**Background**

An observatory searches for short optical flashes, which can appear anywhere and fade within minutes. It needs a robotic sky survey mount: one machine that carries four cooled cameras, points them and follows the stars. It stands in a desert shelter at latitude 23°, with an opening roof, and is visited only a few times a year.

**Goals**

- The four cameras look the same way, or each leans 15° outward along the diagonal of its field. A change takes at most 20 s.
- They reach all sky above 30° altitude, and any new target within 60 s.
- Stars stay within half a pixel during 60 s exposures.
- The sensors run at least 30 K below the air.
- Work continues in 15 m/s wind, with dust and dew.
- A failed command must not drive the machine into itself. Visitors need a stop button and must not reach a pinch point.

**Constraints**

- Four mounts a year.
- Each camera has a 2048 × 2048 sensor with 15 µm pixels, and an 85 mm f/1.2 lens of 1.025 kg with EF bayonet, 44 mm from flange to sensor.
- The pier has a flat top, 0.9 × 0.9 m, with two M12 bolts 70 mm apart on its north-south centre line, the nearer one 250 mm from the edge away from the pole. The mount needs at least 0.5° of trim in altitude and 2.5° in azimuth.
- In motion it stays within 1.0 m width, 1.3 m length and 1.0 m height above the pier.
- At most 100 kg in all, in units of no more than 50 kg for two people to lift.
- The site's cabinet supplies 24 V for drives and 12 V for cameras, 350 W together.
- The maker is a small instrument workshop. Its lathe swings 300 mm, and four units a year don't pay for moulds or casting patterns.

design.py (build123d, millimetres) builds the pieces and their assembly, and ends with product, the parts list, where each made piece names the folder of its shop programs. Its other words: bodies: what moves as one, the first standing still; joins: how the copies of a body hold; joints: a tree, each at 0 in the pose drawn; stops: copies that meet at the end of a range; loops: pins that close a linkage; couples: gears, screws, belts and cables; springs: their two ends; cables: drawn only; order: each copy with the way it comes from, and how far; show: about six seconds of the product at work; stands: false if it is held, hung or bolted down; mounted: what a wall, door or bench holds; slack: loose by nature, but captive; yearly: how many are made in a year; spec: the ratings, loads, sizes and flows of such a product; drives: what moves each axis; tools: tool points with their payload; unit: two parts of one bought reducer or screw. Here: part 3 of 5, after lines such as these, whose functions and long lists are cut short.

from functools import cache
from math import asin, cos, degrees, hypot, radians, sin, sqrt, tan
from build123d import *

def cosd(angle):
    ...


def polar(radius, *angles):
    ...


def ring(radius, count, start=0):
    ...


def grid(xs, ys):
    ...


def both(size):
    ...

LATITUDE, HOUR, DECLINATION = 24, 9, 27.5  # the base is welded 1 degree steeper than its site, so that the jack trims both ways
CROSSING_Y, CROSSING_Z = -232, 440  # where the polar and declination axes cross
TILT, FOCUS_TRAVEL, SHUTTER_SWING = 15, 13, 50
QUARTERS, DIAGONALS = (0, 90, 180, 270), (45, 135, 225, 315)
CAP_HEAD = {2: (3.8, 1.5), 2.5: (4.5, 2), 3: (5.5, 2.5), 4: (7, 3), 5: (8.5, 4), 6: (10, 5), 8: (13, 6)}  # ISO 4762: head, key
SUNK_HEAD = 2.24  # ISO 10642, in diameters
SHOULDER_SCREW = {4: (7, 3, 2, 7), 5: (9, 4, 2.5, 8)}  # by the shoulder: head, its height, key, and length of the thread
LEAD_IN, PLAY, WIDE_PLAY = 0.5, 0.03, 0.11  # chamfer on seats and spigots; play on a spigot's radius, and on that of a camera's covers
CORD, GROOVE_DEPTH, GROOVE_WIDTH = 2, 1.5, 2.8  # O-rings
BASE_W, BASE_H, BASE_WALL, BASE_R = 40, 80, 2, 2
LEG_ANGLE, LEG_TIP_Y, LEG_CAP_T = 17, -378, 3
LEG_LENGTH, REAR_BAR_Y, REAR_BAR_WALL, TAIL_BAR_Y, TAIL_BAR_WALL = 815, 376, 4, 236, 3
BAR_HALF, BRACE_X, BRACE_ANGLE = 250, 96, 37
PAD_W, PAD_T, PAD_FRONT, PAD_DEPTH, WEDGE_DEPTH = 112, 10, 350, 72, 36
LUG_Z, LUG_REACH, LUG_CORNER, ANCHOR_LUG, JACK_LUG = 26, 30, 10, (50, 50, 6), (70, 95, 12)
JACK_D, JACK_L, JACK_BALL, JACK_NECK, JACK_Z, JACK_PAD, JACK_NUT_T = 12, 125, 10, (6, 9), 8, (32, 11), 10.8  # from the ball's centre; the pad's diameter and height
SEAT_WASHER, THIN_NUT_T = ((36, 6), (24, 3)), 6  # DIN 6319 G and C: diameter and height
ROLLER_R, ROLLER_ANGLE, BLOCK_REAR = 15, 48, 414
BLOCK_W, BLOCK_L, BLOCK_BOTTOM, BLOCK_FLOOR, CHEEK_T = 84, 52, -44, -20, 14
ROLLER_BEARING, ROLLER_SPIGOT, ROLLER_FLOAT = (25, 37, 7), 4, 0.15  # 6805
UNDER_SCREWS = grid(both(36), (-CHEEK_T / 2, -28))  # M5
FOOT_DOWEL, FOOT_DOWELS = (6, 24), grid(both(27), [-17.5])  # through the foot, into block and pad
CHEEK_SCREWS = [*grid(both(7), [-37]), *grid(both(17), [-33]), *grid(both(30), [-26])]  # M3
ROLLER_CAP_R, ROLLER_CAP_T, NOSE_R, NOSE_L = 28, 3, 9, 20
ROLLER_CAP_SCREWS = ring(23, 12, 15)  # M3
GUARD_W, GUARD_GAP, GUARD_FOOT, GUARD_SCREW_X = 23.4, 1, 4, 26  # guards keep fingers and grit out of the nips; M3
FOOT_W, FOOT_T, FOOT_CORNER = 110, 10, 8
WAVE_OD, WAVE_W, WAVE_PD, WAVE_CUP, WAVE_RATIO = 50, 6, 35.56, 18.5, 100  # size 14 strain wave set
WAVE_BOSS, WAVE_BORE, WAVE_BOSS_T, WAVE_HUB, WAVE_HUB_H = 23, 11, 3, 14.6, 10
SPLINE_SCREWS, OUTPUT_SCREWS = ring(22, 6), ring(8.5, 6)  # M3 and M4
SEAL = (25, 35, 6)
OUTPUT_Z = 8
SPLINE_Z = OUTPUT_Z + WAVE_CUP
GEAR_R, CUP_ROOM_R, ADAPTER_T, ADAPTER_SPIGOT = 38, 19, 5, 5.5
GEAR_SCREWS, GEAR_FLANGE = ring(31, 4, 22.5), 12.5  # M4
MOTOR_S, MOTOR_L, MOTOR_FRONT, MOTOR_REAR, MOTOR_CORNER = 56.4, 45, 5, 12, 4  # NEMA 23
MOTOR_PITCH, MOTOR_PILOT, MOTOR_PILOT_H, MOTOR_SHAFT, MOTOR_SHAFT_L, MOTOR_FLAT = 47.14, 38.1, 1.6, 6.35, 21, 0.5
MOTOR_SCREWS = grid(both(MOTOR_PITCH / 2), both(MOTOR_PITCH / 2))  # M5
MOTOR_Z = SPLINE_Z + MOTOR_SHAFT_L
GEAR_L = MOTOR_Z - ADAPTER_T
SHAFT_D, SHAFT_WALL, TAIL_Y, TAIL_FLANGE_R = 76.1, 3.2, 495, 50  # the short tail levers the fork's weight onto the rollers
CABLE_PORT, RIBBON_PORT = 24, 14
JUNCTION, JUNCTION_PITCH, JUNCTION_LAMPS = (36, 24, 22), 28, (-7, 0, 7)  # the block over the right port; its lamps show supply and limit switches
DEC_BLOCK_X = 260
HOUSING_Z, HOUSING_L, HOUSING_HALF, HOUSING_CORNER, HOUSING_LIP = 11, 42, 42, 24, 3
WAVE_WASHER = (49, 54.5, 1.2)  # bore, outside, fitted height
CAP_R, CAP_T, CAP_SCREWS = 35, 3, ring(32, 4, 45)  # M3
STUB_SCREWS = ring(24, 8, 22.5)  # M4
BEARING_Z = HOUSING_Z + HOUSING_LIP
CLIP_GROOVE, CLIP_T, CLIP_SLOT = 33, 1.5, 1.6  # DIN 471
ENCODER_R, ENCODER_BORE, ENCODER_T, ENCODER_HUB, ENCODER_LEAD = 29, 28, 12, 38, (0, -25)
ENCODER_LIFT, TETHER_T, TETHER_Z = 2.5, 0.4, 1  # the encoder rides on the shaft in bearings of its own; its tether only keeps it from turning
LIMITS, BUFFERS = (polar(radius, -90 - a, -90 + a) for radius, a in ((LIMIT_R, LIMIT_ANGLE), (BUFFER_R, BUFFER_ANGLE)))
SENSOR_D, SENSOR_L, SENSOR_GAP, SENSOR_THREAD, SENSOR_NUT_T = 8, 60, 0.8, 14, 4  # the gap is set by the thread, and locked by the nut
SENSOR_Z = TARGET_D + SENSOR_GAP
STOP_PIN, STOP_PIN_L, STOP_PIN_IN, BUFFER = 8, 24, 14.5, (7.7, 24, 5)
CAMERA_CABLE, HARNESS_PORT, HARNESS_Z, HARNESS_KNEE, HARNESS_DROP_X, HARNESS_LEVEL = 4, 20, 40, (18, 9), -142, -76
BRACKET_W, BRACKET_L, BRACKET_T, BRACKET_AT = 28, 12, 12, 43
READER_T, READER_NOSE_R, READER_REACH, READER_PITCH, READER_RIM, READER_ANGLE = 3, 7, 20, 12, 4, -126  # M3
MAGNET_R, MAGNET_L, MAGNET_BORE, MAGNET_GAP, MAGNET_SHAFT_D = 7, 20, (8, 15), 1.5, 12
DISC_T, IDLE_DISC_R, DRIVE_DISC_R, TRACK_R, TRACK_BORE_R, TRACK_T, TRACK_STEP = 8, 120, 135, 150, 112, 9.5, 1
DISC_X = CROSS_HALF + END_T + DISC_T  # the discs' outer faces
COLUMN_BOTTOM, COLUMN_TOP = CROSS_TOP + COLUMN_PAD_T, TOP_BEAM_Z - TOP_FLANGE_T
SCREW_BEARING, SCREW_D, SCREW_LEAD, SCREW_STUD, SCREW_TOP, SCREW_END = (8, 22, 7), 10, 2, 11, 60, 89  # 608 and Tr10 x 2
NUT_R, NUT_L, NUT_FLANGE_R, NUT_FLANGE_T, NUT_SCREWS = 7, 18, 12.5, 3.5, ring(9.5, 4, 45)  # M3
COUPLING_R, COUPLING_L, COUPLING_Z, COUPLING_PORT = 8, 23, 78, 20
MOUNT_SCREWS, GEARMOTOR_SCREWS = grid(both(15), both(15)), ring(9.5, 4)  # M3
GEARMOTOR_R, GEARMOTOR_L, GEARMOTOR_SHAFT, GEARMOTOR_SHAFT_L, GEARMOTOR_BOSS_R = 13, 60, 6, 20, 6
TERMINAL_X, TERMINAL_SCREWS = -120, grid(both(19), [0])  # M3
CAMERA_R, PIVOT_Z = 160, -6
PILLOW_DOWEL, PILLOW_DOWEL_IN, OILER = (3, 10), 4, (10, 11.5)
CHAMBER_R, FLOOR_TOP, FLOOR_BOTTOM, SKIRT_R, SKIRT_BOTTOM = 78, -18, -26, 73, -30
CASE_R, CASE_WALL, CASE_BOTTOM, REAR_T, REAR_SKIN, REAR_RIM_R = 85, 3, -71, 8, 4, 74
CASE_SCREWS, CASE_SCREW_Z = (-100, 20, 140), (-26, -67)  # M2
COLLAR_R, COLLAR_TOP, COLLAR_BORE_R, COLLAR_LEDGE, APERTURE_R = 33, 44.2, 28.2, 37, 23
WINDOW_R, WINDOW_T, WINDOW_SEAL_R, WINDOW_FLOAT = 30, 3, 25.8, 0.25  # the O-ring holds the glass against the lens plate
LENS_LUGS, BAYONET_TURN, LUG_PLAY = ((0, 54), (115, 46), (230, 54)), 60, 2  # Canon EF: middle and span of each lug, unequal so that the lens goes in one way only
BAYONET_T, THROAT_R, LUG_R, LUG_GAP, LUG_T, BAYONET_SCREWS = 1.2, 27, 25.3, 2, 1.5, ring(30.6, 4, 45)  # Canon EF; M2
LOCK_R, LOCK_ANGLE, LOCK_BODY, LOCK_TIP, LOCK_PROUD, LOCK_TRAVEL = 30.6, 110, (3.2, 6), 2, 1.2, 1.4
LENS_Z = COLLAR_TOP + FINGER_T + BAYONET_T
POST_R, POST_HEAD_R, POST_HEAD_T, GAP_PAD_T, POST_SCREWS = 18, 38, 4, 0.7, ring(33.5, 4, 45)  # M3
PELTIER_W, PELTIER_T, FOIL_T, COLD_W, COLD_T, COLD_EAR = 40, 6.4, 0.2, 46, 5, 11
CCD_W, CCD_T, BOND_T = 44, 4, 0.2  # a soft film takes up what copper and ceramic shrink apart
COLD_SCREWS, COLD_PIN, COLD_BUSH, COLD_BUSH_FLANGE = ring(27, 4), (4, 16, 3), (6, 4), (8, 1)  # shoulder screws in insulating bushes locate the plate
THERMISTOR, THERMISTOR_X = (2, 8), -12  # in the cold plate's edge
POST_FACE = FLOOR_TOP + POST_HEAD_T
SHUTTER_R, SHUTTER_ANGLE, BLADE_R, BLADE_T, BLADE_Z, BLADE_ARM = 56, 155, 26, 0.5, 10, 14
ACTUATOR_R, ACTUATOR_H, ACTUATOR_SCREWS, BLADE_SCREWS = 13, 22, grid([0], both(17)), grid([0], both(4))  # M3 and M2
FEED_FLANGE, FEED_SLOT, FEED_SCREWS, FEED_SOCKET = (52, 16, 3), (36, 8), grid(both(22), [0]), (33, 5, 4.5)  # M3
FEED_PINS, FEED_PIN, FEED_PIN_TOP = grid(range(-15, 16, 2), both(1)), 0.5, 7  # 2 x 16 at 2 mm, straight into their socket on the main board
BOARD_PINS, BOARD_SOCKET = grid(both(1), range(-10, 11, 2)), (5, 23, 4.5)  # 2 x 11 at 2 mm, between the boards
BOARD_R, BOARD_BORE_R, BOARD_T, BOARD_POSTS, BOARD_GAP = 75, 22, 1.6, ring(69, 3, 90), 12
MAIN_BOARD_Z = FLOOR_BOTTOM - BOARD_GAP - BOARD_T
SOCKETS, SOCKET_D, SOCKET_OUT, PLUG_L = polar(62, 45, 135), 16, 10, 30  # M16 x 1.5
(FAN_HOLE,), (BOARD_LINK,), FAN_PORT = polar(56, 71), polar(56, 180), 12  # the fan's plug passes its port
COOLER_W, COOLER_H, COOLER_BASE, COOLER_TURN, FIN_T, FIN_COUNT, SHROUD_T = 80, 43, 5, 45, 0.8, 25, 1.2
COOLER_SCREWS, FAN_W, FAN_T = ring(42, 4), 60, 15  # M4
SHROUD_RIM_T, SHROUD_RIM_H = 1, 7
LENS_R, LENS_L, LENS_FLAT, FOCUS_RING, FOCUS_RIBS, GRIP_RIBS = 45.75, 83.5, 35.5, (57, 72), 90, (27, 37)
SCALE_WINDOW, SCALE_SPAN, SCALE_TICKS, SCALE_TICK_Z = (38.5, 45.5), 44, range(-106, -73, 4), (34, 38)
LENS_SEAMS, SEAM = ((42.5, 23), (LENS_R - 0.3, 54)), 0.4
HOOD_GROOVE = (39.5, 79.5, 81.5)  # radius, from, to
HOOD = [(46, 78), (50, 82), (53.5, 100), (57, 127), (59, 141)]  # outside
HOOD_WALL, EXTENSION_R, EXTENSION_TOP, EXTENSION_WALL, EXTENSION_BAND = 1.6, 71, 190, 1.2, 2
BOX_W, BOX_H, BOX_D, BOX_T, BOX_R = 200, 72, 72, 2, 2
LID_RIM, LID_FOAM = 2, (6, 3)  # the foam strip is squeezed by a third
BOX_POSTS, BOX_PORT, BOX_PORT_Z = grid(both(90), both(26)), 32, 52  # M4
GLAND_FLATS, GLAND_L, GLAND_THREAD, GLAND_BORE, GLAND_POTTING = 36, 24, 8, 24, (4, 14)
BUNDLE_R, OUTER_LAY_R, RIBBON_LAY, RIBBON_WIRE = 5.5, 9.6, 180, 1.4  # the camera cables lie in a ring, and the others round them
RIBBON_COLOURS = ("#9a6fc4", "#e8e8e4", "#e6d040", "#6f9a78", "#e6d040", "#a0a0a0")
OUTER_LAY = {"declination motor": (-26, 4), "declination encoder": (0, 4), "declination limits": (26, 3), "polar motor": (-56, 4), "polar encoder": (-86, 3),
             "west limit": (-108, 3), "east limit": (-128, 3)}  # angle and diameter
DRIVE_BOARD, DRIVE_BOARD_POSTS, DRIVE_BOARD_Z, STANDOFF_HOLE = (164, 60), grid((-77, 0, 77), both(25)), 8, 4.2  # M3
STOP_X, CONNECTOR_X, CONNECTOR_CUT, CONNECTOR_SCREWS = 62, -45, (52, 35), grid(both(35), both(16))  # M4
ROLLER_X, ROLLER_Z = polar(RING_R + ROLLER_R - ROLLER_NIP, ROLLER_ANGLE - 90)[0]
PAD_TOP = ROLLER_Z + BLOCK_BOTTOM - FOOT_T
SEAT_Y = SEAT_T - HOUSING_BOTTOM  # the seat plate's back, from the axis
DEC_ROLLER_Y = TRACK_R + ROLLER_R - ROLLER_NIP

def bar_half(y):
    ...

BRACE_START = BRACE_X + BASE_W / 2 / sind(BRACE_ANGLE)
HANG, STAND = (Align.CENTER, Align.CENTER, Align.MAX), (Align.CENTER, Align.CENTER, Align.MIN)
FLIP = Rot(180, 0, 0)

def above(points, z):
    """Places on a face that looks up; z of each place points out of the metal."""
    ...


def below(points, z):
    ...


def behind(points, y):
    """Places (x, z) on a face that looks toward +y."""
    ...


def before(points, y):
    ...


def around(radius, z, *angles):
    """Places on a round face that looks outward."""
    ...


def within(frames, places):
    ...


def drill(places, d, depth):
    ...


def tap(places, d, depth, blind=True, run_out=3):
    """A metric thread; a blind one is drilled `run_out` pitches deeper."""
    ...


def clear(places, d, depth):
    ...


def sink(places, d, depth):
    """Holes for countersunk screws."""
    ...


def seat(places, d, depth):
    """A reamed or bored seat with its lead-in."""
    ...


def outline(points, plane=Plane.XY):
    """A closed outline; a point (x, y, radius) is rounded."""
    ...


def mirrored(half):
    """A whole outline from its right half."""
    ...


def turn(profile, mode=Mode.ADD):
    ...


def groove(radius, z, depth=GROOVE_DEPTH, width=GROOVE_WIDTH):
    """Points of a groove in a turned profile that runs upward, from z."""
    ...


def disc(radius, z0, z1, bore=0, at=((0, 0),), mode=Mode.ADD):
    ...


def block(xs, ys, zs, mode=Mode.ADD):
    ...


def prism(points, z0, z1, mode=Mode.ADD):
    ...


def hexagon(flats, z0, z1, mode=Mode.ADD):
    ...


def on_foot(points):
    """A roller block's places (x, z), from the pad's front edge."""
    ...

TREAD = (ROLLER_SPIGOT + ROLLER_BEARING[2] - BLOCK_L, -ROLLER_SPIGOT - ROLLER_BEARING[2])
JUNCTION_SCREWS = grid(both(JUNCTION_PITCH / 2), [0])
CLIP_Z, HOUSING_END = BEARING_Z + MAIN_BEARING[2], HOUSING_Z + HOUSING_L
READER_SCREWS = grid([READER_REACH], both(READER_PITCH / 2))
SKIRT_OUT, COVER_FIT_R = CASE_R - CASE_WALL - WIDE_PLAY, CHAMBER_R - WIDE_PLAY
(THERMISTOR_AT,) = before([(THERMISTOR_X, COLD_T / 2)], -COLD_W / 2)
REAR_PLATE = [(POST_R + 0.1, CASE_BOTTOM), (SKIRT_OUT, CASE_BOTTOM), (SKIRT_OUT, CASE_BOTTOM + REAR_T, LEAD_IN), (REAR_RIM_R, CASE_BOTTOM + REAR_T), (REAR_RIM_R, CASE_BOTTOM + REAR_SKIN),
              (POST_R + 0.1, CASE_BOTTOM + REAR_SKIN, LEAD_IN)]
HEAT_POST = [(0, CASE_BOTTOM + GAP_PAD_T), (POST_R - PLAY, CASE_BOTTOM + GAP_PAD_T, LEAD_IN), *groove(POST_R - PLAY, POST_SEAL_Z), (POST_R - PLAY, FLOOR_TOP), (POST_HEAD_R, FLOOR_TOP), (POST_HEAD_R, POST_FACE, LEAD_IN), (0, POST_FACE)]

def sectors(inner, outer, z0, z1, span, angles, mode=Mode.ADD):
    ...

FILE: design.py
@cache
def make_rear_plate():
    with BuildPart() as plate:
        turn(REAR_PLATE)
        tap(around(SKIRT_OUT, CASE_SCREW_Z[1], *CASE_SCREWS), 2, 5.8)
        tap(below(SOCKETS, CASE_BOTTOM), SOCKET_D, REAR_SKIN, blind=False)
        clear(below(COOLER_SCREWS, CASE_BOTTOM), 4, REAR_SKIN)
        drill(below([FAN_HOLE], CASE_BOTTOM), FAN_PORT, REAR_SKIN)
    return plate.part


@cache
def make_heat_post():
    with BuildPart() as post:
        turn(HEAT_POST)
        sink(above(POST_SCREWS, POST_FACE), 3, POST_HEAD_T)
        tap(above(COLD_SCREWS, POST_FACE), COLD_PIN[2], POST_HEAD_T, blind=False)
    return post.part


@cache
def make_cold_plate():  # ground on both faces; springs on its ears press it on the thermoelectric module
    with BuildPart() as plate:
        with BuildSketch():
            RectangleRounded(COLD_W, COLD_W, 2)
            for angle in QUARTERS[:2]:
                SlotCenterToCenter(2 * COLD_SCREWS[0][0], COLD_EAR, rotation=angle)
        extrude(amount=COLD_T)
        drill(above(COLD_SCREWS, COLD_T), COLD_BUSH[0], COLD_T)
        drill([THERMISTOR_AT], THERMISTOR[0] + 0.1, THERMISTOR[1] + 0.5)
    return plate.part


@cache
def make_shutter_blade():
    with BuildPart() as blade:
        with BuildSketch():
            with Locations((-SHUTTER_R / 2, 0)):
                SlotCenterToCenter(SHUTTER_R, BLADE_ARM)
            with Locations((-SHUTTER_R, 0)):
                Circle(BLADE_R)
        extrude(amount=BLADE_T)
        clear(above(BLADE_SCREWS, BLADE_T), 2, BLADE_T)
    return blade.part


def camera_board():
    disc(BOARD_R, 0, BOARD_T, BOARD_BORE_R)
    drill(above(BOARD_POSTS, BOARD_T), 3.2, BOARD_T)


@cache
def make_main_board():  # sequencer, video converter and network interface
    with BuildPart() as board:
        camera_board()
    return board.part


@cache
def make_power_board():  # rails, and switches for cooler, shutter and fan
    with BuildPart() as board:
        camera_board()
    return board.part


@cache
def make_hood_extension():
    """Its band is glued round the rim of the lens's own hood."""
    (r0, z0), (r1, z1) = ((r + 0.15, z) for r, z in HOOD[-2:])
    with BuildPart() as extension:
        turn([(r0, z0), (r0 + EXTENSION_BAND, z0), (r1 + EXTENSION_BAND, z1 + 1), (r1 + EXTENSION_WALL + 0.2, z1 + 1), (EXTENSION_R, EXTENSION_TOP), (EXTENSION_R - EXTENSION_WALL, EXTENSION_TOP), (r1, z1)])
    return extension.part


# ================================================================ Connection box
BOX_BEND, BOX_WALL = BOX_R + BOX_T, BOX_D - 2 / 3 * LID_FOAM[1]
LID = (BOX_W + 2 * LID_RIM, BOX_H + 2 * LID_RIM)


def box_section(inset):
    return outline(mirrored([(BOX_H / 2 - inset, inset, BOX_BEND - inset), (BOX_H / 2 - inset, BOX_WALL)]))


@cache
def make_box_tray():
    """A channel, closed by two welded ends."""
    with BuildPart() as tray:
        with BuildSketch(Plane.YZ):
            add(box_section(0))
            add(box_section(BOX_T), mode=Mode.SUBTRACT)
        extrude(amount=BOX_W / 2 - BOX_T, both=True)
        clear(above(BOX_POSTS, BOX_T), 4, BOX_T)
        drill(above(DRIVE_BOARD_POSTS, BOX_T), STANDOFF_HOLE, BOX_T)
        drill(before([(0, BOX_PORT_Z)], -BOX_H / 2), BOX_PORT, BOX_T)
    return tray.part


@cache
def make_box_end():
    with BuildPart() as end:
        extrude(box_section(0), amount=BOX_T, dir=(0, 0, 1))
    return end.part

@cache
def make_box_lid():
    with BuildPart() as lid:
        with BuildSketch():
            RectangleRounded(*LID, LID_RIM)
            with Locations((CONNECTOR_X, 0)):
                RectangleRounded(*CONNECTOR_CUT, 2, mode=Mode.SUBTRACT)
        extrude(amount=BOX_T)
        clear(above(BOX_POSTS, BOX_T), 4, BOX_T)
        clear(above([(CONNECTOR_X + x, y) for x, y in CONNECTOR_SCREWS], BOX_T), 4, BOX_T)
        drill(above([(STOP_X, 0)], BOX_T), 22.3, BOX_T)
    return lid.part


@cache
def make_drive_board():
    with BuildPart() as board:
        Box(*DRIVE_BOARD, BOARD_T, align=STAND)
        drill(above(DRIVE_BOARD_POSTS, BOARD_T), 3.2, BOARD_T)
    return board.part


# ================================================================ Bought parts, to their catalogue sizes
def shank(d, length, top=0):
    return [(0, -length), (d / 2, -length, 0.1 * d), (d / 2, top)]


@cache
def make_cap_screw(d, length):
    head, key = CAP_HEAD[d]
    with BuildPart() as screw:
        turn([*shank(d, length), (head / 2, 0), (head / 2, d, 0.1 * d), (0, d)])
        hexagon(key, 0.45 * d, d, Mode.SUBTRACT)
    return screw.part


@cache
def make_sunk_screw(d, length):
    with BuildPart() as screw:
        turn([*shank(d, length, (1 - SUNK_HEAD) * d / 2), (SUNK_HEAD * d / 2, 0), (0, 0)])
        hexagon(0.62 * d, -0.44 * d, 0, Mode.SUBTRACT)
    return screw.part


@cache
def make_set_screw(d, length):
    with BuildPart() as screw:
        turn([*shank(d, length), (0, 0)])
        hexagon(d / 2, -d / 2, 0, Mode.SUBTRACT)
    return screw.part


@cache
def make_shoulder_screw(d, length, thread):
    """z = 0 where the shoulder seats."""
    head, height, key, run = SHOULDER_SCREW[d]
    with BuildPart() as screw:
        turn([*shank(thread, run), (d / 2, 0), (d / 2, length), (head / 2, length), (head / 2, length + height, 0.1 * d), (0, length + height)])
        hexagon(key, length + 0.4 * height, length + height, Mode.SUBTRACT)
    return screw.part


@cache
def make_hexagon_screw(d, length, flats, height):
    with BuildPart() as screw:
        turn([*shank(d, length), (0, 0)])
        hexagon(flats, 0, height)
    return screw.part


@cache
def make_stud(length):
    with BuildPart() as stud:
        turn([(0, -length), (JACK_D / 2, -length, 0.05 * JACK_D), (JACK_D / 2, 0), (0, 0)])
    return stud.part


@cache
def make_seat_washer():
    (dish, dish_t), (ball, ball_t) = SEAT_WASHER
    with BuildPart() as washer:
        disc(dish / 2, 0, dish_t)
        disc(ball / 2, dish_t, dish_t + ball_t)
        Hole(JACK_D / 2 + 0.5)
    return washer.part


@cache
def make_jack_screw():
    """z = 0 at the centre of its ball."""
    neck, rise = JACK_NECK
    with BuildPart() as screw:
        Sphere(JACK_BALL / 2)
        turn([(0, 0), (neck / 2, 0), (neck / 2, rise), (JACK_D / 2, rise, 1), (JACK_D / 2, JACK_L, 1), (0, JACK_L)])
    return screw.part


@cache
def make_jack_pad():  # stands still and flat while the screw turns and leans in it
    radius, top = JACK_PAD[0] / 2, JACK_PAD[1] - JACK_Z
    with BuildPart() as pad:
        turn([(0, -JACK_Z), (radius, -JACK_Z, LEAD_IN), (radius, -JACK_Z / 2), (radius / 2, top), (0, top)])
        Sphere(JACK_BALL / 2 + 0.05, mode=Mode.SUBTRACT)
    return pad.part


@cache
def make_nut(d, flats, height):
    with BuildPart() as nut:
        hexagon(flats, 0, height)
        Hole(d / 2)
    return nut.part


@cache
def make_lock_nut(d, flats, height, overall):
    with BuildPart() as nut:
        hexagon(flats, 0, height)
        disc(0.47 * flats, height, overall)
        Hole(d / 2)
    return nut.part


@cache
def make_pin(d, length):
    with BuildPart() as pin:
        turn([(0, 0), (d / 2, 0, 0.1 * d), (d / 2, length, 0.1 * d), (0, length)])
    return pin.part


@cache
def make_sleeve(bore, outside, length):
    """Bushes, spacers and buffers."""
    with BuildPart() as sleeve:
        disc(outside / 2, 0, length, bore / 2)
    return sleeve.part


@cache
def make_cold_bush():
    """z = 0 under its flange."""
    (d, length), (flange, height) = COLD_BUSH, COLD_BUSH_FLANGE
    with BuildPart() as bush:
        disc(d / 2 - PLAY, -length, 0)
        disc(flange / 2, 0, height)
        Hole(COLD_PIN[0] / 2 + PLAY)
    return bush.part


@cache
def make_oiler():
    d, length = OILER
    with BuildPart() as oiler:
        turn([(0, 0), (d / 2, 0, LEAD_IN), (d / 2, length, 0.3), (d / 5, length), (d / 5, length - 1), (0, length - 1)])
        with Locations((0, 0, length - d / 5)):
            Sphere(d / 5 - 0.2)
    return oiler.part


def make_spring(bore, outside, length):
    return make_sleeve(bore, outside, length)


@cache
def make_inner_ring(bore, outside, width):
    rim = bore / 2 + 0.16 * (outside - bore)
    with BuildPart() as inner:
        turn([(bore / 2, 0, 0.3), (rim, 0), (rim, width), (bore / 2, width, 0.3)])
    return inner.part


@cache
def make_outer_ring(bore, outside, width):
    """With its balls and shields."""
    inner, rim = bore / 2 + 0.16 * (outside - bore) + 0.05, outside / 2 - 0.16 * (outside - bore)
    with BuildPart() as outer:
        turn([(inner, 0.3), (rim, 0.3), (rim, 0), (outside / 2, 0, 0.3), (outside / 2, width, 0.3), (rim, width), (rim, width - 0.3), (inner, width - 0.3)])
    return outer.part


@cache
def make_o_ring(bore):
    with BuildPart() as o_ring:
        Torus((bore + CORD) / 2, CORD / 2)
    return o_ring.part


@cache
def make_shaft_seal():
    bore, outside, width = SEAL[0] / 2, SEAL[1] / 2, SEAL[2]
    with BuildPart() as seal:
        turn([(bore + 1, 0), (outside, 0, 0.4), (outside, width), (outside - 1.2, width), (outside - 1.2, 1.4), (bore + 2, 1.4), (bore + 2, width - 1), (bore + 0.6, width - 1), (bore - 0.2, width - 2)])
    return seal.part


@cache
def make_circlip():
    inner = CLIP_GROOVE / 2
    with BuildPart() as clip:
        disc(inner + 3.1, 0, CLIP_T, at=[(0, 0.8)])
        block(both(7.5), (-inner - 4.3, -inner / 2), (0, CLIP_T))
        disc(inner, 0, CLIP_T, mode=Mode.SUBTRACT)
        block(both(2.5), (-2 * inner, 0), (0, CLIP_T), Mode.SUBTRACT)
        drill(above(grid(both(5), [-inner - 2]), CLIP_T), 2.5, CLIP_T)
    return clip.part


@cache
def make_standoff(d, flats, length, stud):
    with BuildPart() as standoff:
        hexagon(flats, 0, length)
        disc(d / 2, -stud, 0)
        drill(above([(0, 0)], length), d, 2 * d + 0.5)
    return standoff.part


@cache
def make_circular_spline():
    with BuildPart() as spline:
        turn([(0.501 * WAVE_PD, 0), (WAVE_OD / 2, 0, LEAD_IN), (WAVE_OD / 2, WAVE_W, LEAD_IN), (0.501 * WAVE_PD, WAVE_W)])
        drill(above(SPLINE_SCREWS, WAVE_W), 3.5, WAVE_W)
    return spline.part


@cache
def make_flexspline():
    r, wall, floor = 0.4965 * WAVE_PD, 0.6, -WAVE_CUP
    with BuildPart() as cup:
        turn([(WAVE_BORE / 2, floor), (WAVE_BOSS / 2, floor), (WAVE_BOSS / 2, floor + wall), (r, floor + wall, 1.6), (r, WAVE_W), (r - wall, WAVE_W), (r - wall, floor + 2 * wall, 1.3),
              (WAVE_BOSS / 2, floor + 2 * wall), (WAVE_BOSS / 2, floor + WAVE_BOSS_T), (WAVE_BORE / 2, floor + WAVE_BOSS_T)])
        clear(above(OUTPUT_SCREWS, floor + WAVE_BOSS_T), 4, WAVE_BOSS_T)
    return cup.part


WAVE_SET_SCREWS = around(WAVE_HUB / 2, WAVE_HUB_H - 2, 0, 90)


@cache
def make_wave_generator():
    with BuildPart() as generator:
        turn([(MOTOR_SHAFT / 2, 0), (0.475 * WAVE_PD, 0), (0.475 * WAVE_PD, WAVE_W - 0.3), (WAVE_HUB / 2, WAVE_W - 0.3), (WAVE_HUB / 2, WAVE_HUB_H), (MOTOR_SHAFT / 2, WAVE_HUB_H)])
        drill(within(WAVE_SET_SCREWS, [Pos(0, 0, 1)]), 3, WAVE_HUB / 2)
    return generator.part


def motor_length(z0, z1, relieved=True):
    half, inner = MOTOR_S / 2, MOTOR_S / 2 - MOTOR_CORNER
    prism(mirrored([(inner, -half), (half, -inner), (half, inner), (inner, half)]), z0, z1)
    if relieved:  # room for the screws' heads
        with Locations(*[Rot(0, 0, a) * Pos(MOTOR_PITCH / sqrt(2), 0, z0) for a in DIAGONALS]):
            Cylinder(4.8, z1 - z0, align=STAND, mode=Mode.SUBTRACT)
            Box(MOTOR_S, 9.6, z1 - z0, align=(Align.MIN, Align.CENTER, Align.MIN), mode=Mode.SUBTRACT)


@cache
def make_stepper_caps():
    with BuildPart() as caps:
        motor_length(-MOTOR_L, MOTOR_REAR - MOTOR_L)
        motor_length(-MOTOR_FRONT, 0, relieved=False)
        disc(MOTOR_PILOT / 2, 0, MOTOR_PILOT_H)
        drill(above([(0, 0)], MOTOR_PILOT_H), MOTOR_SHAFT + 0.1, MOTOR_PILOT_H + MOTOR_FRONT - 1)
        drill(above(MOTOR_SCREWS, 0), 5.1, MOTOR_FRONT)
    return caps.part


@cache
def make_stepper_stator():
    with BuildPart() as stator:
        motor_length(MOTOR_REAR - MOTOR_L, -MOTOR_FRONT)
    return stator.part


@cache
def make_stepper_shaft():
    with BuildPart() as shaft:
        turn([(0, 1.2 - MOTOR_FRONT), (MOTOR_SHAFT / 2, 1.2 - MOTOR_FRONT), (MOTOR_SHAFT / 2, MOTOR_SHAFT_L, 0.4), (0, MOTOR_SHAFT_L)])
        block((MOTOR_SHAFT / 2 - MOTOR_FLAT, MOTOR_SHAFT), both(MOTOR_SHAFT), (MOTOR_SHAFT_L - 15, MOTOR_SHAFT_L), Mode.SUBTRACT)
    return shaft.part


@cache
def make_encoder_stator():
    """z = 0 on the bearing cap; two bosses stand on the tether."""
    with BuildPart() as stator:
        disc(ENCODER_R, ENCODER_LIFT, ENCODER_FACE, ENCODER_HUB / 2 + 0.1)
        disc(1.5, TETHER_Z + TETHER_T, ENCODER_LIFT, at=polar(ENCODER_R - 2.5, 0, 180))
    return stator.part


@cache
def make_encoder_tether():
    """A spring ring on four feet."""
    rim, top = ENCODER_R - 0.2, TETHER_Z + TETHER_T
    with BuildPart() as tether:
        turn([(ENCODER_R - 4, top), (rim, top), (rim, TETHER_T), (CAP_R, TETHER_T), (CAP_R, 0), (rim - TETHER_T, 0), (rim - TETHER_T, TETHER_Z), (ENCODER_R - 4, TETHER_Z)])
        sectors(rim - 1, CAP_R + 1, -1, top + 1, 76, QUARTERS, Mode.SUBTRACT)
        clear(above(CAP_SCREWS, TETHER_T), 3, TETHER_T)
    return tether.part


ENCODER_FACE = ENCODER_LIFT + ENCODER_T
ENCODER_SET_SCREW = around(ENCODER_HUB / 2, ENCODER_FACE + 3, 90)


@cache
def make_encoder_rotor():
    with BuildPart() as rotor:
        disc(ENCODER_HUB / 2, ENCODER_LIFT + 0.5, ENCODER_FACE + 6, ENCODER_BORE / 2)
        drill(within(ENCODER_SET_SCREW, [Pos(0, 0, 1)]), 3, 8)
    return rotor.part


@cache
def make_limit_switch(length):
    """z = 0 at the sensing face."""
    return make_pin(SENSOR_D, length)


@cache
def make_encoder_head():
    """x from the sensor to its screws; z = 0 on the face toward the magnet."""
    with BuildPart() as head:
        with BuildSketch():
            Circle(READER_NOSE_R)
            with Locations(*READER_SCREWS):
                Circle(READER_RIM)
            Polygon((0, -READER_NOSE_R), (READER_REACH, -READER_PITCH / 2 - READER_RIM), (READER_REACH, READER_PITCH / 2 + READER_RIM), (0, READER_NOSE_R), align=None)
            with Locations((READER_REACH, 0)):
                Rectangle(2 * READER_RIM, READER_PITCH)
        extrude(amount=READER_T)
        clear(above(READER_SCREWS, READER_T), 3, READER_T)
    return head.part


MAGNET_SET_SCREW = around(MAGNET_R, MAGNET_BORE[1] / 2, 90)


@cache
def make_encoder_magnet():
    with BuildPart() as magnet:
        turn([(0, 0), (MAGNET_R, 0, LEAD_IN), (MAGNET_R, MAGNET_BORE[1] - 2), (MAGNET_R - 2, MAGNET_L), (0, MAGNET_L)])
        seat(below([(0, 0)], 0), *MAGNET_BORE)
        drill(within(MAGNET_SET_SCREW, [Pos(0, 0, 1)]), 3, MAGNET_R)
    return magnet.part


@cache
def make_junction_block():
    length, _, height = JUNCTION
    with BuildPart() as junction:
        Box(*JUNCTION, align=STAND)
        chamfer(junction.edges().group_by(Axis.Z)[-1], 2)
        drill(above([(0, 0)], height - 2), RIBBON_PORT + 4.5, height)
        clear(above(JUNCTION_SCREWS, height), 3, height)
        drill(above(JUNCTION_SCREWS, height), 6, 5)
        drill(within([Pos(0, y, 0) for y in JUNCTION_LAMPS], around(length / 2, height / 2, 180)), 3, 1)
    return junction.part


@cache
def make_ribbon_plug():
    with BuildPart() as plug:
        block(both(10), (-BRACKET_L / 2, BRACKET_L), (0, 7))
        block(both(8), (-4, BRACKET_L - 2), (7, 13))
    return plug.part


@cache
def make_terminal_block():
    with BuildPart() as terminal:
        block(both(23), both(5), (0, 3))
        block(both(15), both(5), (3, 10))
        drill(above(grid(range(-10, 11, 4), [0]), 10), 2.6, 2)
        clear(above(TERMINAL_SCREWS, 3), 3, 3)
    return terminal.part


@cache
def make_gearmotor_body():
    with BuildPart() as motor:
        turn([(GEARMOTOR_SHAFT / 2 + 0.05, 2), (GEARMOTOR_SHAFT / 2 + 0.05, -5), (0, -5), (0, 2 - GEARMOTOR_L), (GEARMOTOR_R - 0.5, 2 - GEARMOTOR_L), (GEARMOTOR_R - 0.5, -9), (GEARMOTOR_R, -9),
              (GEARMOTOR_R, 0, 0.3), (GEARMOTOR_BOSS_R, 0), (GEARMOTOR_BOSS_R, 2)])
        drill(above(GEARMOTOR_SCREWS, 0), 3, 6)
    return motor.part


@cache
def make_gearmotor_end():
    """Brush plate with its two terminals, and the armature's rear shaft."""
    with BuildPart() as end:
        disc(GEARMOTOR_R - 0.5, -GEARMOTOR_L, 2 - GEARMOTOR_L)
        disc(3.5, -GEARMOTOR_L - 2, -GEARMOTOR_L)
        disc(1, -GEARMOTOR_L - 17, -GEARMOTOR_L)
        disc(1.4, -GEARMOTOR_L - 10, -GEARMOTOR_L, at=grid(both(6.5), [0]))
    return end.part


@cache
def make_gearmotor_shaft():
    with BuildPart() as shaft:
        disc(GEARMOTOR_SHAFT / 2, -4.8, GEARMOTOR_SHAFT_L)
        block((GEARMOTOR_SHAFT / 2 - 0.5, GEARMOTOR_SHAFT), both(GEARMOTOR_SHAFT), (GEARMOTOR_SHAFT_L - 12, GEARMOTOR_SHAFT_L), Mode.SUBTRACT)
    return shaft.part


COUPLING_SCREWS = around(COUPLING_R, COUPLING_L - 5.5, 0) + around(COUPLING_R, 3, 0)


@cache
def make_coupling():
    with BuildPart() as coupling:
        disc(COUPLING_R, 0, COUPLING_L, GEARMOTOR_SHAFT / 2)
        drill(within(COUPLING_SCREWS, [Pos(0, 0, 1)]), 3, COUPLING_R)
    return coupling.part


@cache
def make_lead_screw():
    seat_top, journal = COLUMN_BOTTOM + 2 * SCREW_BEARING[2], SCREW_BEARING[0] / 2
    with BuildPart() as screw:
        turn([(0, COLUMN_BOTTOM - SCREW_STUD), (journal, COLUMN_BOTTOM - SCREW_STUD, LEAD_IN), (journal, seat_top), (SCREW_D / 2, seat_top), (SCREW_D / 2, SCREW_TOP, 1), (GEARMOTOR_SHAFT / 2, SCREW_TOP),
              (GEARMOTOR_SHAFT / 2, SCREW_END, LEAD_IN), (0, SCREW_END)])
        block((GEARMOTOR_SHAFT / 2 - 0.5, SCREW_D), both(SCREW_D), (COUPLING_Z, SCREW_END), Mode.SUBTRACT)
    return screw.part


@cache
def make_lead_nut():
    with BuildPart() as nut:
        turn([(SCREW_D / 2 + 0.05, -NUT_L), (NUT_R, -NUT_L, LEAD_IN), (NUT_R, 0), (NUT_FLANGE_R, 0), (NUT_FLANGE_R, NUT_FLANGE_T), (SCREW_D / 2 + 0.05, NUT_FLANGE_T)])
        clear(above(NUT_SCREWS, NUT_FLANGE_T), 3, NUT_FLANGE_T)
    return nut.part


@cache
def make_slab(width, thickness):
    with BuildPart() as slab:
        Box(width, width, thickness, align=STAND)
    return slab.part


@cache
def make_ccd():
    with BuildPart() as ccd:
        Box(CCD_W, CCD_W, CCD_T, align=STAND)
        block(both(15.4), both(15.4), (CCD_T - 1, CCD_T), Mode.SUBTRACT)  # 2048 x 2048 pixels of 15 microns
    return ccd.part


@cache
def make_window():
    with BuildPart() as window:
        disc(WINDOW_R, 0, WINDOW_T)
    return window.part


@cache
def make_actuator_case():
    with BuildPart() as case:
        with BuildSketch():
            SlotCenterToCenter(2 * ACTUATOR_SCREWS[1][1], 8, rotation=90)
        extrude(amount=2)
        disc(ACTUATOR_R, 0, ACTUATOR_H)
        drill(above([(0, 0)], ACTUATOR_H), 4.05, 10)
        clear(above(ACTUATOR_SCREWS, 2), 3, 2)
    return case.part


@cache
def make_actuator_rotor():
    with BuildPart() as rotor:
        disc(2, ACTUATOR_H - 9.8, ACTUATOR_H + 1)
        disc(BLADE_ARM / 2, ACTUATOR_H + 0.3, BLADE_Z - FLOOR_TOP)
        drill(above(BLADE_SCREWS, BLADE_Z - FLOOR_TOP), 2, 4.5)
    return rotor.part


@cache
def make_feedthrough():
    """z = 0 on the chamber's floor."""
    (w, d, t), reach = FEED_FLANGE, FLOOR_TOP - MAIN_BOARD_Z - BOARD_T
    with BuildPart() as feed:
        with BuildSketch():
            RectangleRounded(w, d, t)
        extrude(amount=t)
        Box(*FEED_SOCKET[:2], reach - FEED_SOCKET[2] - 0.5, align=HANG)
        disc(FEED_PIN / 2, 1 - reach, FEED_PIN_TOP, at=FEED_PINS)
        clear(above(FEED_SCREWS, t), 3, t)
    return feed.part


def make_board_socket(size, pins):
    with BuildPart() as socket:
        Box(*size, align=STAND)
        drill(above(pins, size[2]), FEED_PIN + 0.1, size[2] - 0.5)
    return socket.part


def make_board_header():
    """Stands on the power board, and reaches into the main board's socket."""
    with BuildPart() as header:
        Box(*BOARD_SOCKET[:2], BOARD_GAP - BOARD_SOCKET[2] - 0.5, align=STAND)
        disc(FEED_PIN / 2, 0, BOARD_GAP - 1, at=BOARD_PINS)
    return header.part


@cache
def make_gap_pad():
    with BuildPart() as pad:
        disc(POST_R - LEAD_IN, 0, GAP_PAD_T)
    return pad.part


@cache
def make_dryer():
    with BuildPart() as dryer:
        turn([*shank(3, 4), (8, 0), (8, 18, 1), (0, 18)])
    return dryer.part


@cache
def make_lens_contacts():
    with BuildPart() as contacts:
        sectors(APERTURE_R + 0.5, COLLAR_BORE_R - 0.3, COLLAR_LEDGE, LENS_Z - 6, 50, [90])
    return contacts.part


@cache
def make_socket():
    with BuildPart() as socket:
        turn([*shank(SOCKET_D, REAR_SKIN + 5), (0, 0)])
        hexagon(20, 0, 4)
        disc(7.5, 4, SOCKET_OUT)
        drill(above([(0, 0)], SOCKET_OUT), 12, 8)
    return socket.part


@cache
def make_cable_plug():
    with BuildPart() as plug:
        turn([*shank(12, 7), (7.5, 0), (7.5, 10), (6.5, 10), (6.5, PLUG_L - 8), (4, PLUG_L), (0, PLUG_L)])
    return plug.part


@cache
def make_cooler_fins():
    """z = 0 on the face that takes the heat; the fins hang below it, with a well for the fan."""
    with BuildPart() as fins:
        block(both(COOLER_W / 2), both(COOLER_W / 2), (-COOLER_BASE, 0))
        with Locations((0, 0, -COOLER_BASE)):
            with GridLocations(0, (COOLER_W - FIN_T) / (FIN_COUNT - 1), 1, FIN_COUNT):
                Box(COOLER_W, FIN_T, COOLER_H - COOLER_BASE, align=HANG)
        block(both(FAN_W / 2 + 0.5), both(FAN_W / 2 + 0.5), (-COOLER_H, FAN_T - COOLER_H), Mode.SUBTRACT)
        drill(above(ring(hypot(*COOLER_SCREWS[0]), 4, -COOLER_TURN), 0), 4, COOLER_BASE - 0.5)
    return fins.part


@cache
def make_cooler_shroud():
    outside = COOLER_W / 2 + SHROUD_T
    with BuildPart() as shroud:
        block(both(outside + SHROUD_RIM_T), both(outside + SHROUD_RIM_T), (-COOLER_H - 2, SHROUD_RIM_H - COOLER_H))
        block(both(outside), both(outside), (-COOLER_H, 0), Mode.SUBTRACT)
        for side in both(1):
            block(both(COOLER_W / 2), (side * COOLER_W / 2, side * outside), (-COOLER_H, -COOLER_BASE))
        block(both(4), both(COOLER_W), (10 - COOLER_H, 0), Mode.SUBTRACT)
        drill(above([(0, 0)], -COOLER_H), FAN_W - 3, 2)
    return shroud.part


@cache
def make_cooler_fan():
    with BuildPart() as fan:
        Box(FAN_W, FAN_W, FAN_T, align=STAND)
        Hole(FAN_W / 2 - 1.5)
        disc(FAN_W / 5, 0, FAN_T - 1)
        block(both(FAN_W / 2), both(1.5), (0, 2))
        with Locations(*[Rot(0, 0, 360 * k / 7) * Pos(FAN_W / 3 - 1.5, 0, FAN_T / 2 + 1) * Rot(35, 0, 0) for k in range(7)]):
            Box(FAN_W / 4 + 1, FAN_W / 5, 1)
    return fan.part


FOCUS_REST, FOCUS_R, FOCUS_STOP = 30, 38, 3  # the focusing group's flange, and the radius of its barrel


@cache
def make_lens_mount():
    with BuildPart() as mount:
        turn([(22, -6), (LUG_R - 0.1, -6), (LUG_R - 0.1, 0), (32.5, 0), (32.5, 2), (22, 2)])
        for middle, span in LENS_LUGS:
            sectors(LUG_R - 1, THROAT_R - 0.1, -LUG_GAP - LUG_T, -LUG_GAP, span, [middle])
        drill(below(polar(LOCK_R, LOCK_ANGLE), 0), LOCK_TIP, LOCK_PROUD + 0.3)
    return mount.part


@cache
def make_lens_barrel():
    """The scale window looks toward -y."""
    groove_r, groove_from, groove_to = HOOD_GROOVE
    stop = FOCUS_REST + FOCUS_STOP + FOCUS_TRAVEL
    with BuildPart() as barrel:
        turn([(38, 2), (42.5, 5.5), (42.5, 24), (LENS_R - 0.3, GRIP_RIBS[0]), (LENS_R - 0.3, FOCUS_RING[0] - 1), (LENS_R - 2, FOCUS_RING[0] - 1),
              (LENS_R - 2, FOCUS_RING[1]), (LENS_R - 0.3, FOCUS_RING[1]), (LENS_R - 0.3, 76), (41, groove_from), (groove_r, groove_from), (groove_r, groove_to), (groove_r + 0.6, groove_to),
              (groove_r + 0.6, LENS_L, LEAD_IN), (FOCUS_R + 0.05, LENS_L), (FOCUS_R + 0.05, stop), (FOCUS_R + 2.1, stop), (FOCUS_R + 2.1, FOCUS_REST), (27, FOCUS_REST), (27, 2)])
        for radius, z in LENS_SEAMS:
            disc(LENS_R, z, z + SEAM, radius - SEAM, mode=Mode.SUBTRACT)
        with Locations(*around(LENS_R - 0.3, sum(SCALE_TICK_Z) / 2, *SCALE_TICKS)):
            Box(SCALE_TICK_Z[1] - SCALE_TICK_Z[0], SEAM, SEAM, mode=Mode.SUBTRACT)
        for side in both(1):
            extrude(outline([(side * LENS_FLAT, 0), (side * 50, 0), (side * 50, 28), (side * LENS_FLAT, 19)], Plane.XZ), amount=LENS_R, both=True, mode=Mode.SUBTRACT)
        with Locations(*around(LENS_R, sum(GRIP_RIBS) / 2 + 0.5, *range(-48, 229, 4))):
            Box(GRIP_RIBS[1] - GRIP_RIBS[0] - 1, 1.2, 2, mode=Mode.SUBTRACT)
        sectors(LENS_R - 1.5, LENS_R + 1, *SCALE_WINDOW, SCALE_SPAN, [-90], Mode.SUBTRACT)
        with Locations(*around(42, 14, -122)):
            Box(16, 5, 4)  # focus mode switch
    return barrel.part


@cache
def make_lens_scale():
    with BuildPart() as scale_window:
        sectors(LENS_R - 1.5, LENS_R - 0.3, *SCALE_WINDOW, SCALE_SPAN, [-90])
    return scale_window.part


@cache
def make_focus_ring():
    with BuildPart() as rubber:
        with BuildSketch(Plane.XY.offset(FOCUS_RING[0])):
            Circle(LENS_R)
            with PolarLocations(LENS_R, FOCUS_RIBS):
                Rectangle(1.6, 1.3, mode=Mode.SUBTRACT)
            Circle(LENS_R - 2, mode=Mode.SUBTRACT)
        extrude(amount=FOCUS_RING[1] - FOCUS_RING[0])
    return rubber.part


@cache
def make_focus_group():
    with BuildPart() as group:
        turn([(23, 3), (26, 3), (26, FOCUS_REST), (FOCUS_R + 2, FOCUS_REST), (FOCUS_R + 2, FOCUS_REST + FOCUS_STOP), (FOCUS_R, FOCUS_REST + FOCUS_STOP), (FOCUS_R, LENS_L), (35.5, LENS_L), (35.5, 70), (23, 42)])
    return group.part


@cache
def make_lens_glass():
    """The seven elements that focus, as their two groups on each side of the iris."""
    with BuildPart() as glass:
        with BuildSketch(Plane.XZ):
            for rim, low, high in (([(23, 42), (35.5, 70), (35.5, 74)], (0, 44), (0, 82)), ([(23, 5), (23, 29)], (0, 3.5), (0, 25))):
                with BuildLine():
                    TangentArc(low, rim[0], tangent=(1, 0))
                    Polyline(*rim)
                    TangentArc(high, rim[-1], tangent=(1, 0))
                    Line(high, low)
                make_face()
        revolve(axis=Axis.Z)
    return glass.part


@cache
def make_lens_hood():
    groove_r, groove_from, groove_to = HOOD_GROOVE
    with BuildPart() as hood:
        turn([*HOOD, *((r - HOOD_WALL, z) for r, z in reversed(HOOD[2:])), (48.5, groove_to + 3), (groove_r + 2, groove_to + 3), (groove_r + 2, groove_from), (44, HOOD[0][1])])
        sectors(groove_r + 0.1, groove_r + 3, groove_from + 0.1, groove_to - 0.1, 24, (0, 180))  # sprung catches
    return hood.part


@cache
def make_grommet(hole, wall, lip):
    inner, outer = hole / 2 - lip, hole / 2 + lip
    with BuildPart() as grommet:
        turn([(inner, -wall - lip), (outer, -wall - lip, lip / 2), *groove(outer, -wall, lip, wall), (outer, lip, lip / 2), (inner, lip)])
    return grommet.part


@cache
def make_cable_gland():  # grips the sleeved bundle where it leaves the box
    with BuildPart() as gland:
        turn([(0, -GLAND_THREAD), (BOX_PORT / 2, -GLAND_THREAD, LEAD_IN), (BOX_PORT / 2, 0), (GLAND_FLATS / 2 - 1, 0), (GLAND_FLATS / 2 - 1, GLAND_L, 3), (0, GLAND_L)])
        hexagon(GLAND_FLATS, 0, 6)
        Hole(GLAND_BORE / 2)
    return gland.part


@cache
def make_gland_potting():  # poured round the cables, which a gland alone cannot seal
    length = GLAND_POTTING[1] - GLAND_POTTING[0]
    with BuildPart() as potting:
        disc(GLAND_BORE / 2 - PLAY, 0, length)
        drill(above(ring(BUNDLE_R, 8), length), CAMERA_CABLE, length)
        for angle, d in OUTER_LAY.values():
            drill(above(polar(OUTER_LAY_R, angle), length), d, length)
        with Locations(*polar(OUTER_LAY_R, RIBBON_LAY)):
            Box(RIBBON_WIRE, len(RIBBON_COLOURS) * RIBBON_WIRE, length, align=STAND, mode=Mode.SUBTRACT)
    return potting.part


@cache
def make_lid_foam():
    width, thickness = LID_FOAM
    with BuildPart() as foam:
        with BuildSketch():
            RectangleRounded(*LID, LID_RIM)
            Rectangle(*(size - 2 * width for size in LID), mode=Mode.SUBTRACT)
        extrude(amount=-thickness)
    return foam.part


@cache
def make_stop_button():
    with BuildPart() as button:
        turn([(0, -40), (11, -40), (11, 0), (14.75, 0), (14.75, 11), (8, 11), (8, 20), (20, 20), (20, 33), (14, 39), (0, 39)])
    return button.part


@cache
def make_base_connector():
    w, h = CONNECTOR_CUT
    with BuildPart() as connector:
        block(both(w / 2 + 14), both(h / 2 + 4), (0, 5))
        block(both(w / 2 - 1), both(h / 2 - 1), (-28, 0))
        block(both(w / 2 + 3), both(h / 2 + 3), (5, 28))
        block(both(w / 2), both(h / 2), (10, 28), Mode.SUBTRACT)
        disc(1, 10, 22, at=grid(range(-20, 21, 10), (-10, 0, 10)))
        clear(above(CONNECTOR_SCREWS, 5), 4, 5)
    return connector.part


# ================================================================ Where everything sits, in the order in which it is fitted
def frame(origin, x, z):
    return Plane(origin, x_dir=x, z_dir=z).location


def point(place, *xyz):
    return list((place * Pos(*xyz)).position)


def heading(place, *xyz):
    return list((place * Pos(*xyz)).position - place.position)


FLOOR = Location()
POLAR = Pos(0, CROSSING_Y, CROSSING_Z) * Rot(-LATITUDE, 0, 0)
FORK = POLAR * Rot(0, HOUR, 0)
CRADLE = FORK * Rot(DECLINATION, 0, 0)
REARWARD = frame((0, 0, 0), (-1, 0, 0), (0, 1, 0))  # z toward the tail, y up
FORWARD = Rot(90, 0, 0)  # z toward the pole, y up
IDLER, POLAR_DRIVE = (POLAR * Pos(x, BLOCK_REAR, ROLLER_Z) * REARWARD for x in both(ROLLER_X))
DEC_DRIVE = FORK * frame((DEC_BLOCK_X, DEC_ROLLER_Y, 0), (0, 0, 1), (1, 0, 0))
LEFT_HUB, RIGHT_HUB = (FORK * frame((side * DISC_X, 0, 0), (0, 0, side), (side, 0, 0)) for side in both(1))
LEFT_DISC, RIGHT_DISC = (CRADLE * frame((side * DISC_X, 0, 0), (0, side, 0), (side, 0, 0)) for side in both(1))
TAIL_HUB, TAIL_SHAFT = (place * Pos(0, TAIL_Y, 0) * REARWARD for place in (POLAR, FORK))
BOX = frame((0, REAR_BAR_Y + BASE_W / 2, BASE_H / 2), (1, 0, 0), (0, 1, 0))
JACK = Pos(0, REAR_BAR_Y - BASE_W / 2, LUG_Z) * Rot(0, 0, 180)
JACK_FOOT = JACK * Pos(0, LUG_REACH, JACK_Z - LUG_Z)
CAMERA_ANGLES = (225, 315, 45, 135)
CAMERAS = [CRADLE * Pos(x, y, PIVOT_Z) * Rot(0, 0, 180 * (y > 0)) for x, y in polar(CAMERA_R, *CAMERA_ANGLES)]
SPOKES = [CRADLE * Rot(0, 0, angle) for angle in CAMERA_ANGLES]  # x from the column to each camera
PLACES, BODIES, JOINS, FASTENERS = {}, {"pier": []}, [], {}

class Bench:
    """A sub-assembly: notes each copy's place, its body and its way in."""

    def __init__(self, name, body, place=FLOOR):
        self.name, self.body, self.place, self.steps = name, body, place, []

    def copy(self, piece, place, body=None):
        PLACES.setdefault(piece, []).append(self.place * place)
        name = f"{piece}-{len(PLACES[piece])}"
        BODIES.setdefault(body or self.body, []).append(name)
        return name

    def step(self, names, place, way, travel, **words):
        way = heading(self.place * place, *way)
        self.steps.append({"put": names, "from": way, "travel": travel, **words})

    def put(self, piece, places=(FLOOR,), way=(0, 0, 1), travel=60, body=None, **words):
        """Copies that come from `way`, in their own axes; those that come the same way share a step."""
        names, ways = [], {}
        for place in places if isinstance(places, (list, tuple)) else [places]:
            names.append(self.copy(piece, place, body))
            ways.setdefault(tuple(round(v, 3) for v in heading(place, *way)), (place, []))[1].append(names[-1])
        for place, together in ways.values():
            self.step(together, place, way, travel, **words)
        return names

    def unit(self, parts, place, way=(0, 0, 1), travel=60, **words):
        """The parts of one bought unit, as {piece: body}."""
        names = [self.copy(piece, place, body) for piece, body in parts.items()]
        self.step(names, place, way, travel, **words)
        return names

    def screws(self, kind, d, length, places, body=None, travel=None):
        piece = f"{kind} screw M{d}x{length}"
        FASTENERS[piece] = {"bought": f"{dict(Cap='ISO4762', Sunk='ISO10642', Set='ISO4026')[kind]} M{d}x{length}", "finish": "stainless steel"}
        return self.put(piece, places, travel=travel or length + 4, body=body)

    def bearing(self, size, place, inner, outer, way=(0, 0, 1)):
        return self.unit({f"Bearing {size} inner": inner, f"Bearing {size} outer": outer}, place, way, 80)

    def take(self, other, way, travel, place=FLOOR):
        """Fits a finished sub-assembly."""
        self.steps.append({"group": other.name, "steps": other.steps})
        self.step([f"@{other.name}"], place, way, travel)

    def by_way_of(self, place, *moves):
        """Gives the last step several straight moves, from its place outward."""
        self.steps[-1] = {"put": self.steps[-1]["put"], "path": [heading(self.place * place, *move) for move in moves]}


def join(how, firsts, seconds):
    JOINS.extend([a, b, how] for a in firsts for b in seconds)


def join_pairs(how, firsts, seconds):
    JOINS.extend([a, b, how] for a, b in zip(firsts, seconds))


def seat_place(hub):
    return hub * frame((0, -SEAT_Y, HOUSING_Z), (-1, 0, 0), (0, 1, 0))


def weld_base():
    """MIG welds all round."""
    bench = Bench("base frame", "base")
    bar = bench.put("Cross bar", Pos(-bar_half(BASE_W / 2), BASE_W / 2, BASE_H / 2))
    legs, caps = [], []
    for side in both(1):
        leg = Pos(side * bar_half(LEG_TIP_Y), LEG_TIP_Y, BASE_H / 2) * Rot(0, 0, 90 + side * LEG_ANGLE) * Pos(LEG_CAP_T, -side * BASE_W / 2, 0)
        legs += bench.put("Base leg", leg)
        join("weld", legs[-1:], bench.put("Leg cap", [leg * frame((x, 0, 0), (0, out, 0), (out, 0, 0)) for x, out in ((0, -1), (LEG_LENGTH, 1))]))
    braces = bench.put("Brace", [Rot(0, turn_over, 0) * Pos(BRACE_START, 0, 0) * Rot(0, 0, -BRACE_ANGLE) * Pos(0, 0, cosd(turn_over) * BASE_H / 2) for turn_over in (180, 0)], (0, -1, 0))
    rear = bench.put("Rear bar", Pos(-bar_half(REAR_BAR_Y), REAR_BAR_Y, BASE_H / 2), travel=100)
    tail = bench.put("Tail bar", Pos(-bar_half(TAIL_BAR_Y), TAIL_BAR_Y, BASE_H - BASE_W / 2))
    post = bench.put("Tail post", frame((0, TAIL_BAR_Y, BASE_H), (0, 0, 1), (-1, 0, 0)), (1, 0, 0))
    wedges = bench.put("Pad wedge", [Pos(x, 0, BASE_H) for x in both(ROLLER_X)])
    pads = bench.put("Pad", [POLAR * Pos(x, PAD_FRONT, PAD_TOP - PAD_T) for x in both(ROLLER_X)])
    join("weld", bar + rear + tail, legs)
    join("weld", bar, braces + wedges + bench.put("Anchor lug", Pos(0, BASE_W, LUG_Z), (0, 1, 0)))
    join_pairs("weld", legs + wedges, braces + pads)
    join("weld", post, tail + bench.put("Bearing seat", seat_place(TAIL_HUB)))
    join("weld", rear, bench.put("Jack lug", JACK, (0, 1, 0)))
    return bench


def roller_bearings(bench, roller, body, *sides):
    for z, way in sides:
        join("press", roller, bench.bearing("6805", Pos(0, 0, z), body, bench.body, (0, 0, way))[:1])


def roller_cap(bench, piece, place=FLOOR):
    front = place * Pos(0, 0, -BLOCK_L) * FLIP
    bench.put(piece, front, travel=30)
    bench.screws("Sunk", 3, 8, within([front], above(ROLLER_CAP_SCREWS[:: 3 if piece == "Nose cap" else 1], ROLLER_CAP_T)))
    if piece == "Roller cap":
        bench.screws("Cap", 5, 4, front * Pos(0, 0, ROLLER_CAP_T))


FOOT = frame((0, BLOCK_BOTTOM - FOOT_T, PAD_FRONT - BLOCK_REAR), (-1, 0, 0), (0, 1, 0))
MIDDLE = Pos(0, 0, -BLOCK_L / 2)
FRONT_BEARING, REAR_BEARING = (TREAD[0] - ROLLER_BEARING[2], -1), (TREAD[1], 1)


def fit_guards(bench, piece, *turns):
    for place in (MIDDLE * Rot(0, turn_round, 0) for turn_round in turns):
        bench.put(piece, place, (-1, 0, 0))
        bench.screws("Cap", 3, 10, within([place], behind([(-GUARD_SCREW_X, 0)], BLOCK_FLOOR + GUARD_FOOT)), travel=60)


def roller_foot(bench):
    foot = bench.put("Roller foot", FOOT, (0, 0, -1))
    join("press", foot, bench.put("Dowel 6x24", within([FOOT], above(on_foot(FOOT_DOWELS), (FOOT_T - FOOT_DOWEL[1]) / 2)), (0, 0, -1)))
    bench.screws("Sunk", 5, 18, before(UNDER_SCREWS, BLOCK_BOTTOM - FOOT_T))


def build_idler():
    bench, spindle = Bench("idler", "base", IDLER), Bench("idler spindle", "base", IDLER)
    bench.put("Idler block")
    roller_bearings(spindle, spindle.put("Idler roller", body="idler roller"), "idler roller", FRONT_BEARING, REAR_BEARING)
    bench.take(spindle, (0, 0, -1), 60)
    bench.put("Idler cheek", way=(0, 0, -1))
    bench.screws("Sunk", 3, 20, below(CHEEK_SCREWS, -BLOCK_L))
    fit_guards(bench, "Polar guard", 180)
    roller_foot(bench)
    return bench


def build_drive(axis, body, place, motor_turn):
    """Stepper, strain wave set and friction roller: one design for both sky axes."""
    bench, motor = Bench(f"{axis} drive", body, place), Bench(f"{axis} motor", body, place * Rot(0, 0, motor_turn))
    output, rotor, spline = f"{axis} roller", f"{axis} rotor", Pos(0, 0, SPLINE_Z)
    bench.put(f"{axis.capitalize()} block")
    roller_bearings(bench, bench.put("Drive roller", travel=80, body=output), output, FRONT_BEARING, REAR_BEARING)
    housing = bench.put("Gear housing")
    bench.screws("Cap", 4, 20, above(GEAR_SCREWS, GEAR_FLANGE))
    join("press", housing, bench.put("Shaft seal", Pos(0, 0, 1)))
    bench.put("Flexspline", spline, body=output)
    bench.screws("Cap", 4, 8, above(OUTPUT_SCREWS, OUTPUT_Z + WAVE_BOSS_T), output)
    bench.put("Circular spline", spline)
    bench.screws("Cap", 3, 12, above(SPLINE_SCREWS, SPLINE_Z + WAVE_W))
    motor.unit({"Stepper caps": body, "Stepper stator": body, "Stepper shaft": rotor}, Pos(0, 0, MOTOR_Z) * FLIP)
    motor.put("Wave generator", spline, (0, 0, -1), body=rotor)
    for screw, radius in zip(WAVE_SET_SCREWS, (MOTOR_SHAFT / 2 - MOTOR_FLAT, MOTOR_SHAFT / 2)):
        motor.screws("Set", 3, 4, spline * screw * Pos(0, 0, radius + 4 - WAVE_HUB / 2), rotor)
    motor.put("Motor adapter", Pos(0, 0, GEAR_L), (0, 0, -1))
    motor.put("Adapter O ring", Pos(0, 0, GEAR_L - ADAPTER_SPIGOT + 1.5 + GROOVE_WIDTH / 2), (0, 0, -1))
    bench.take(motor, (0, 0, 1), 60)
    bench.screws("Cap", 5, 20, within([Rot(0, 0, motor_turn)], above(MOTOR_SCREWS, MOTOR_Z + MOTOR_FRONT)))
    return bench


def fit_stub(bench, piece, place):
    """The screws pass from inside, through a plate of 8."""
    shaft = bench.put(piece, place)
    bench.screws("Cap", 4, 14, within([place], below(STUB_SCREWS, -DISC_T)))
    return shaft


def fit_housing(bench, piece, hub, shaft_place, fixed, turning):
    """Slides a housing over a stub shaft, and follows it with bearing and circlip."""
    own = Bench(f"{turning} {piece.lower()}", fixed, hub)
    housing = own.put(piece)
    if piece != "Idle housing":
        pins = own.put("Stop pin", below(BUFFERS, HOUSING_Z + STOP_PIN_IN))
        join("press", housing, pins)
        join_pairs("press", pins, own.put("Buffer", below(BUFFERS, HOUSING_Z + STOP_PIN_IN - STOP_PIN_L + BUFFER[2])))
        own.put("Limit switch", above(LIMITS, SENSOR_Z), (0, 0, -1), 70)
        own.put("Switch nut", below(LIMITS, HOUSING_Z))
    bench.take(own, (0, 0, 1), 90, hub)
    if piece == "Idle housing":
        bench.put("Wave washer", hub * Pos(0, 0, BEARING_Z - WAVE_WASHER[2]), body=fixed)
    bench.bearing("6907", hub * Pos(0, 0, BEARING_Z), turning, fixed)
    bench.put("Circlip", shaft_place * Pos(0, 0, CLIP_Z), travel=70, body=turning)


def close_tail(bench):
    end = TAIL_HUB * Pos(0, 0, HOUSING_END)
    bench.put("Bearing cap", end, body="base")
    bench.unit({"Encoder stator": "base", "Encoder tether": "base", "Encoder rotor": "fork"}, end * Pos(0, 0, CAP_T))
    bench.screws("Cap", 3, 10, within([end], above(CAP_SCREWS, CAP_T + TETHER_T)), "base", 24)
    bench.screws("Set", 3, 5, within([end * Pos(0, 0, CAP_T)], ENCODER_SET_SCREW), "fork")
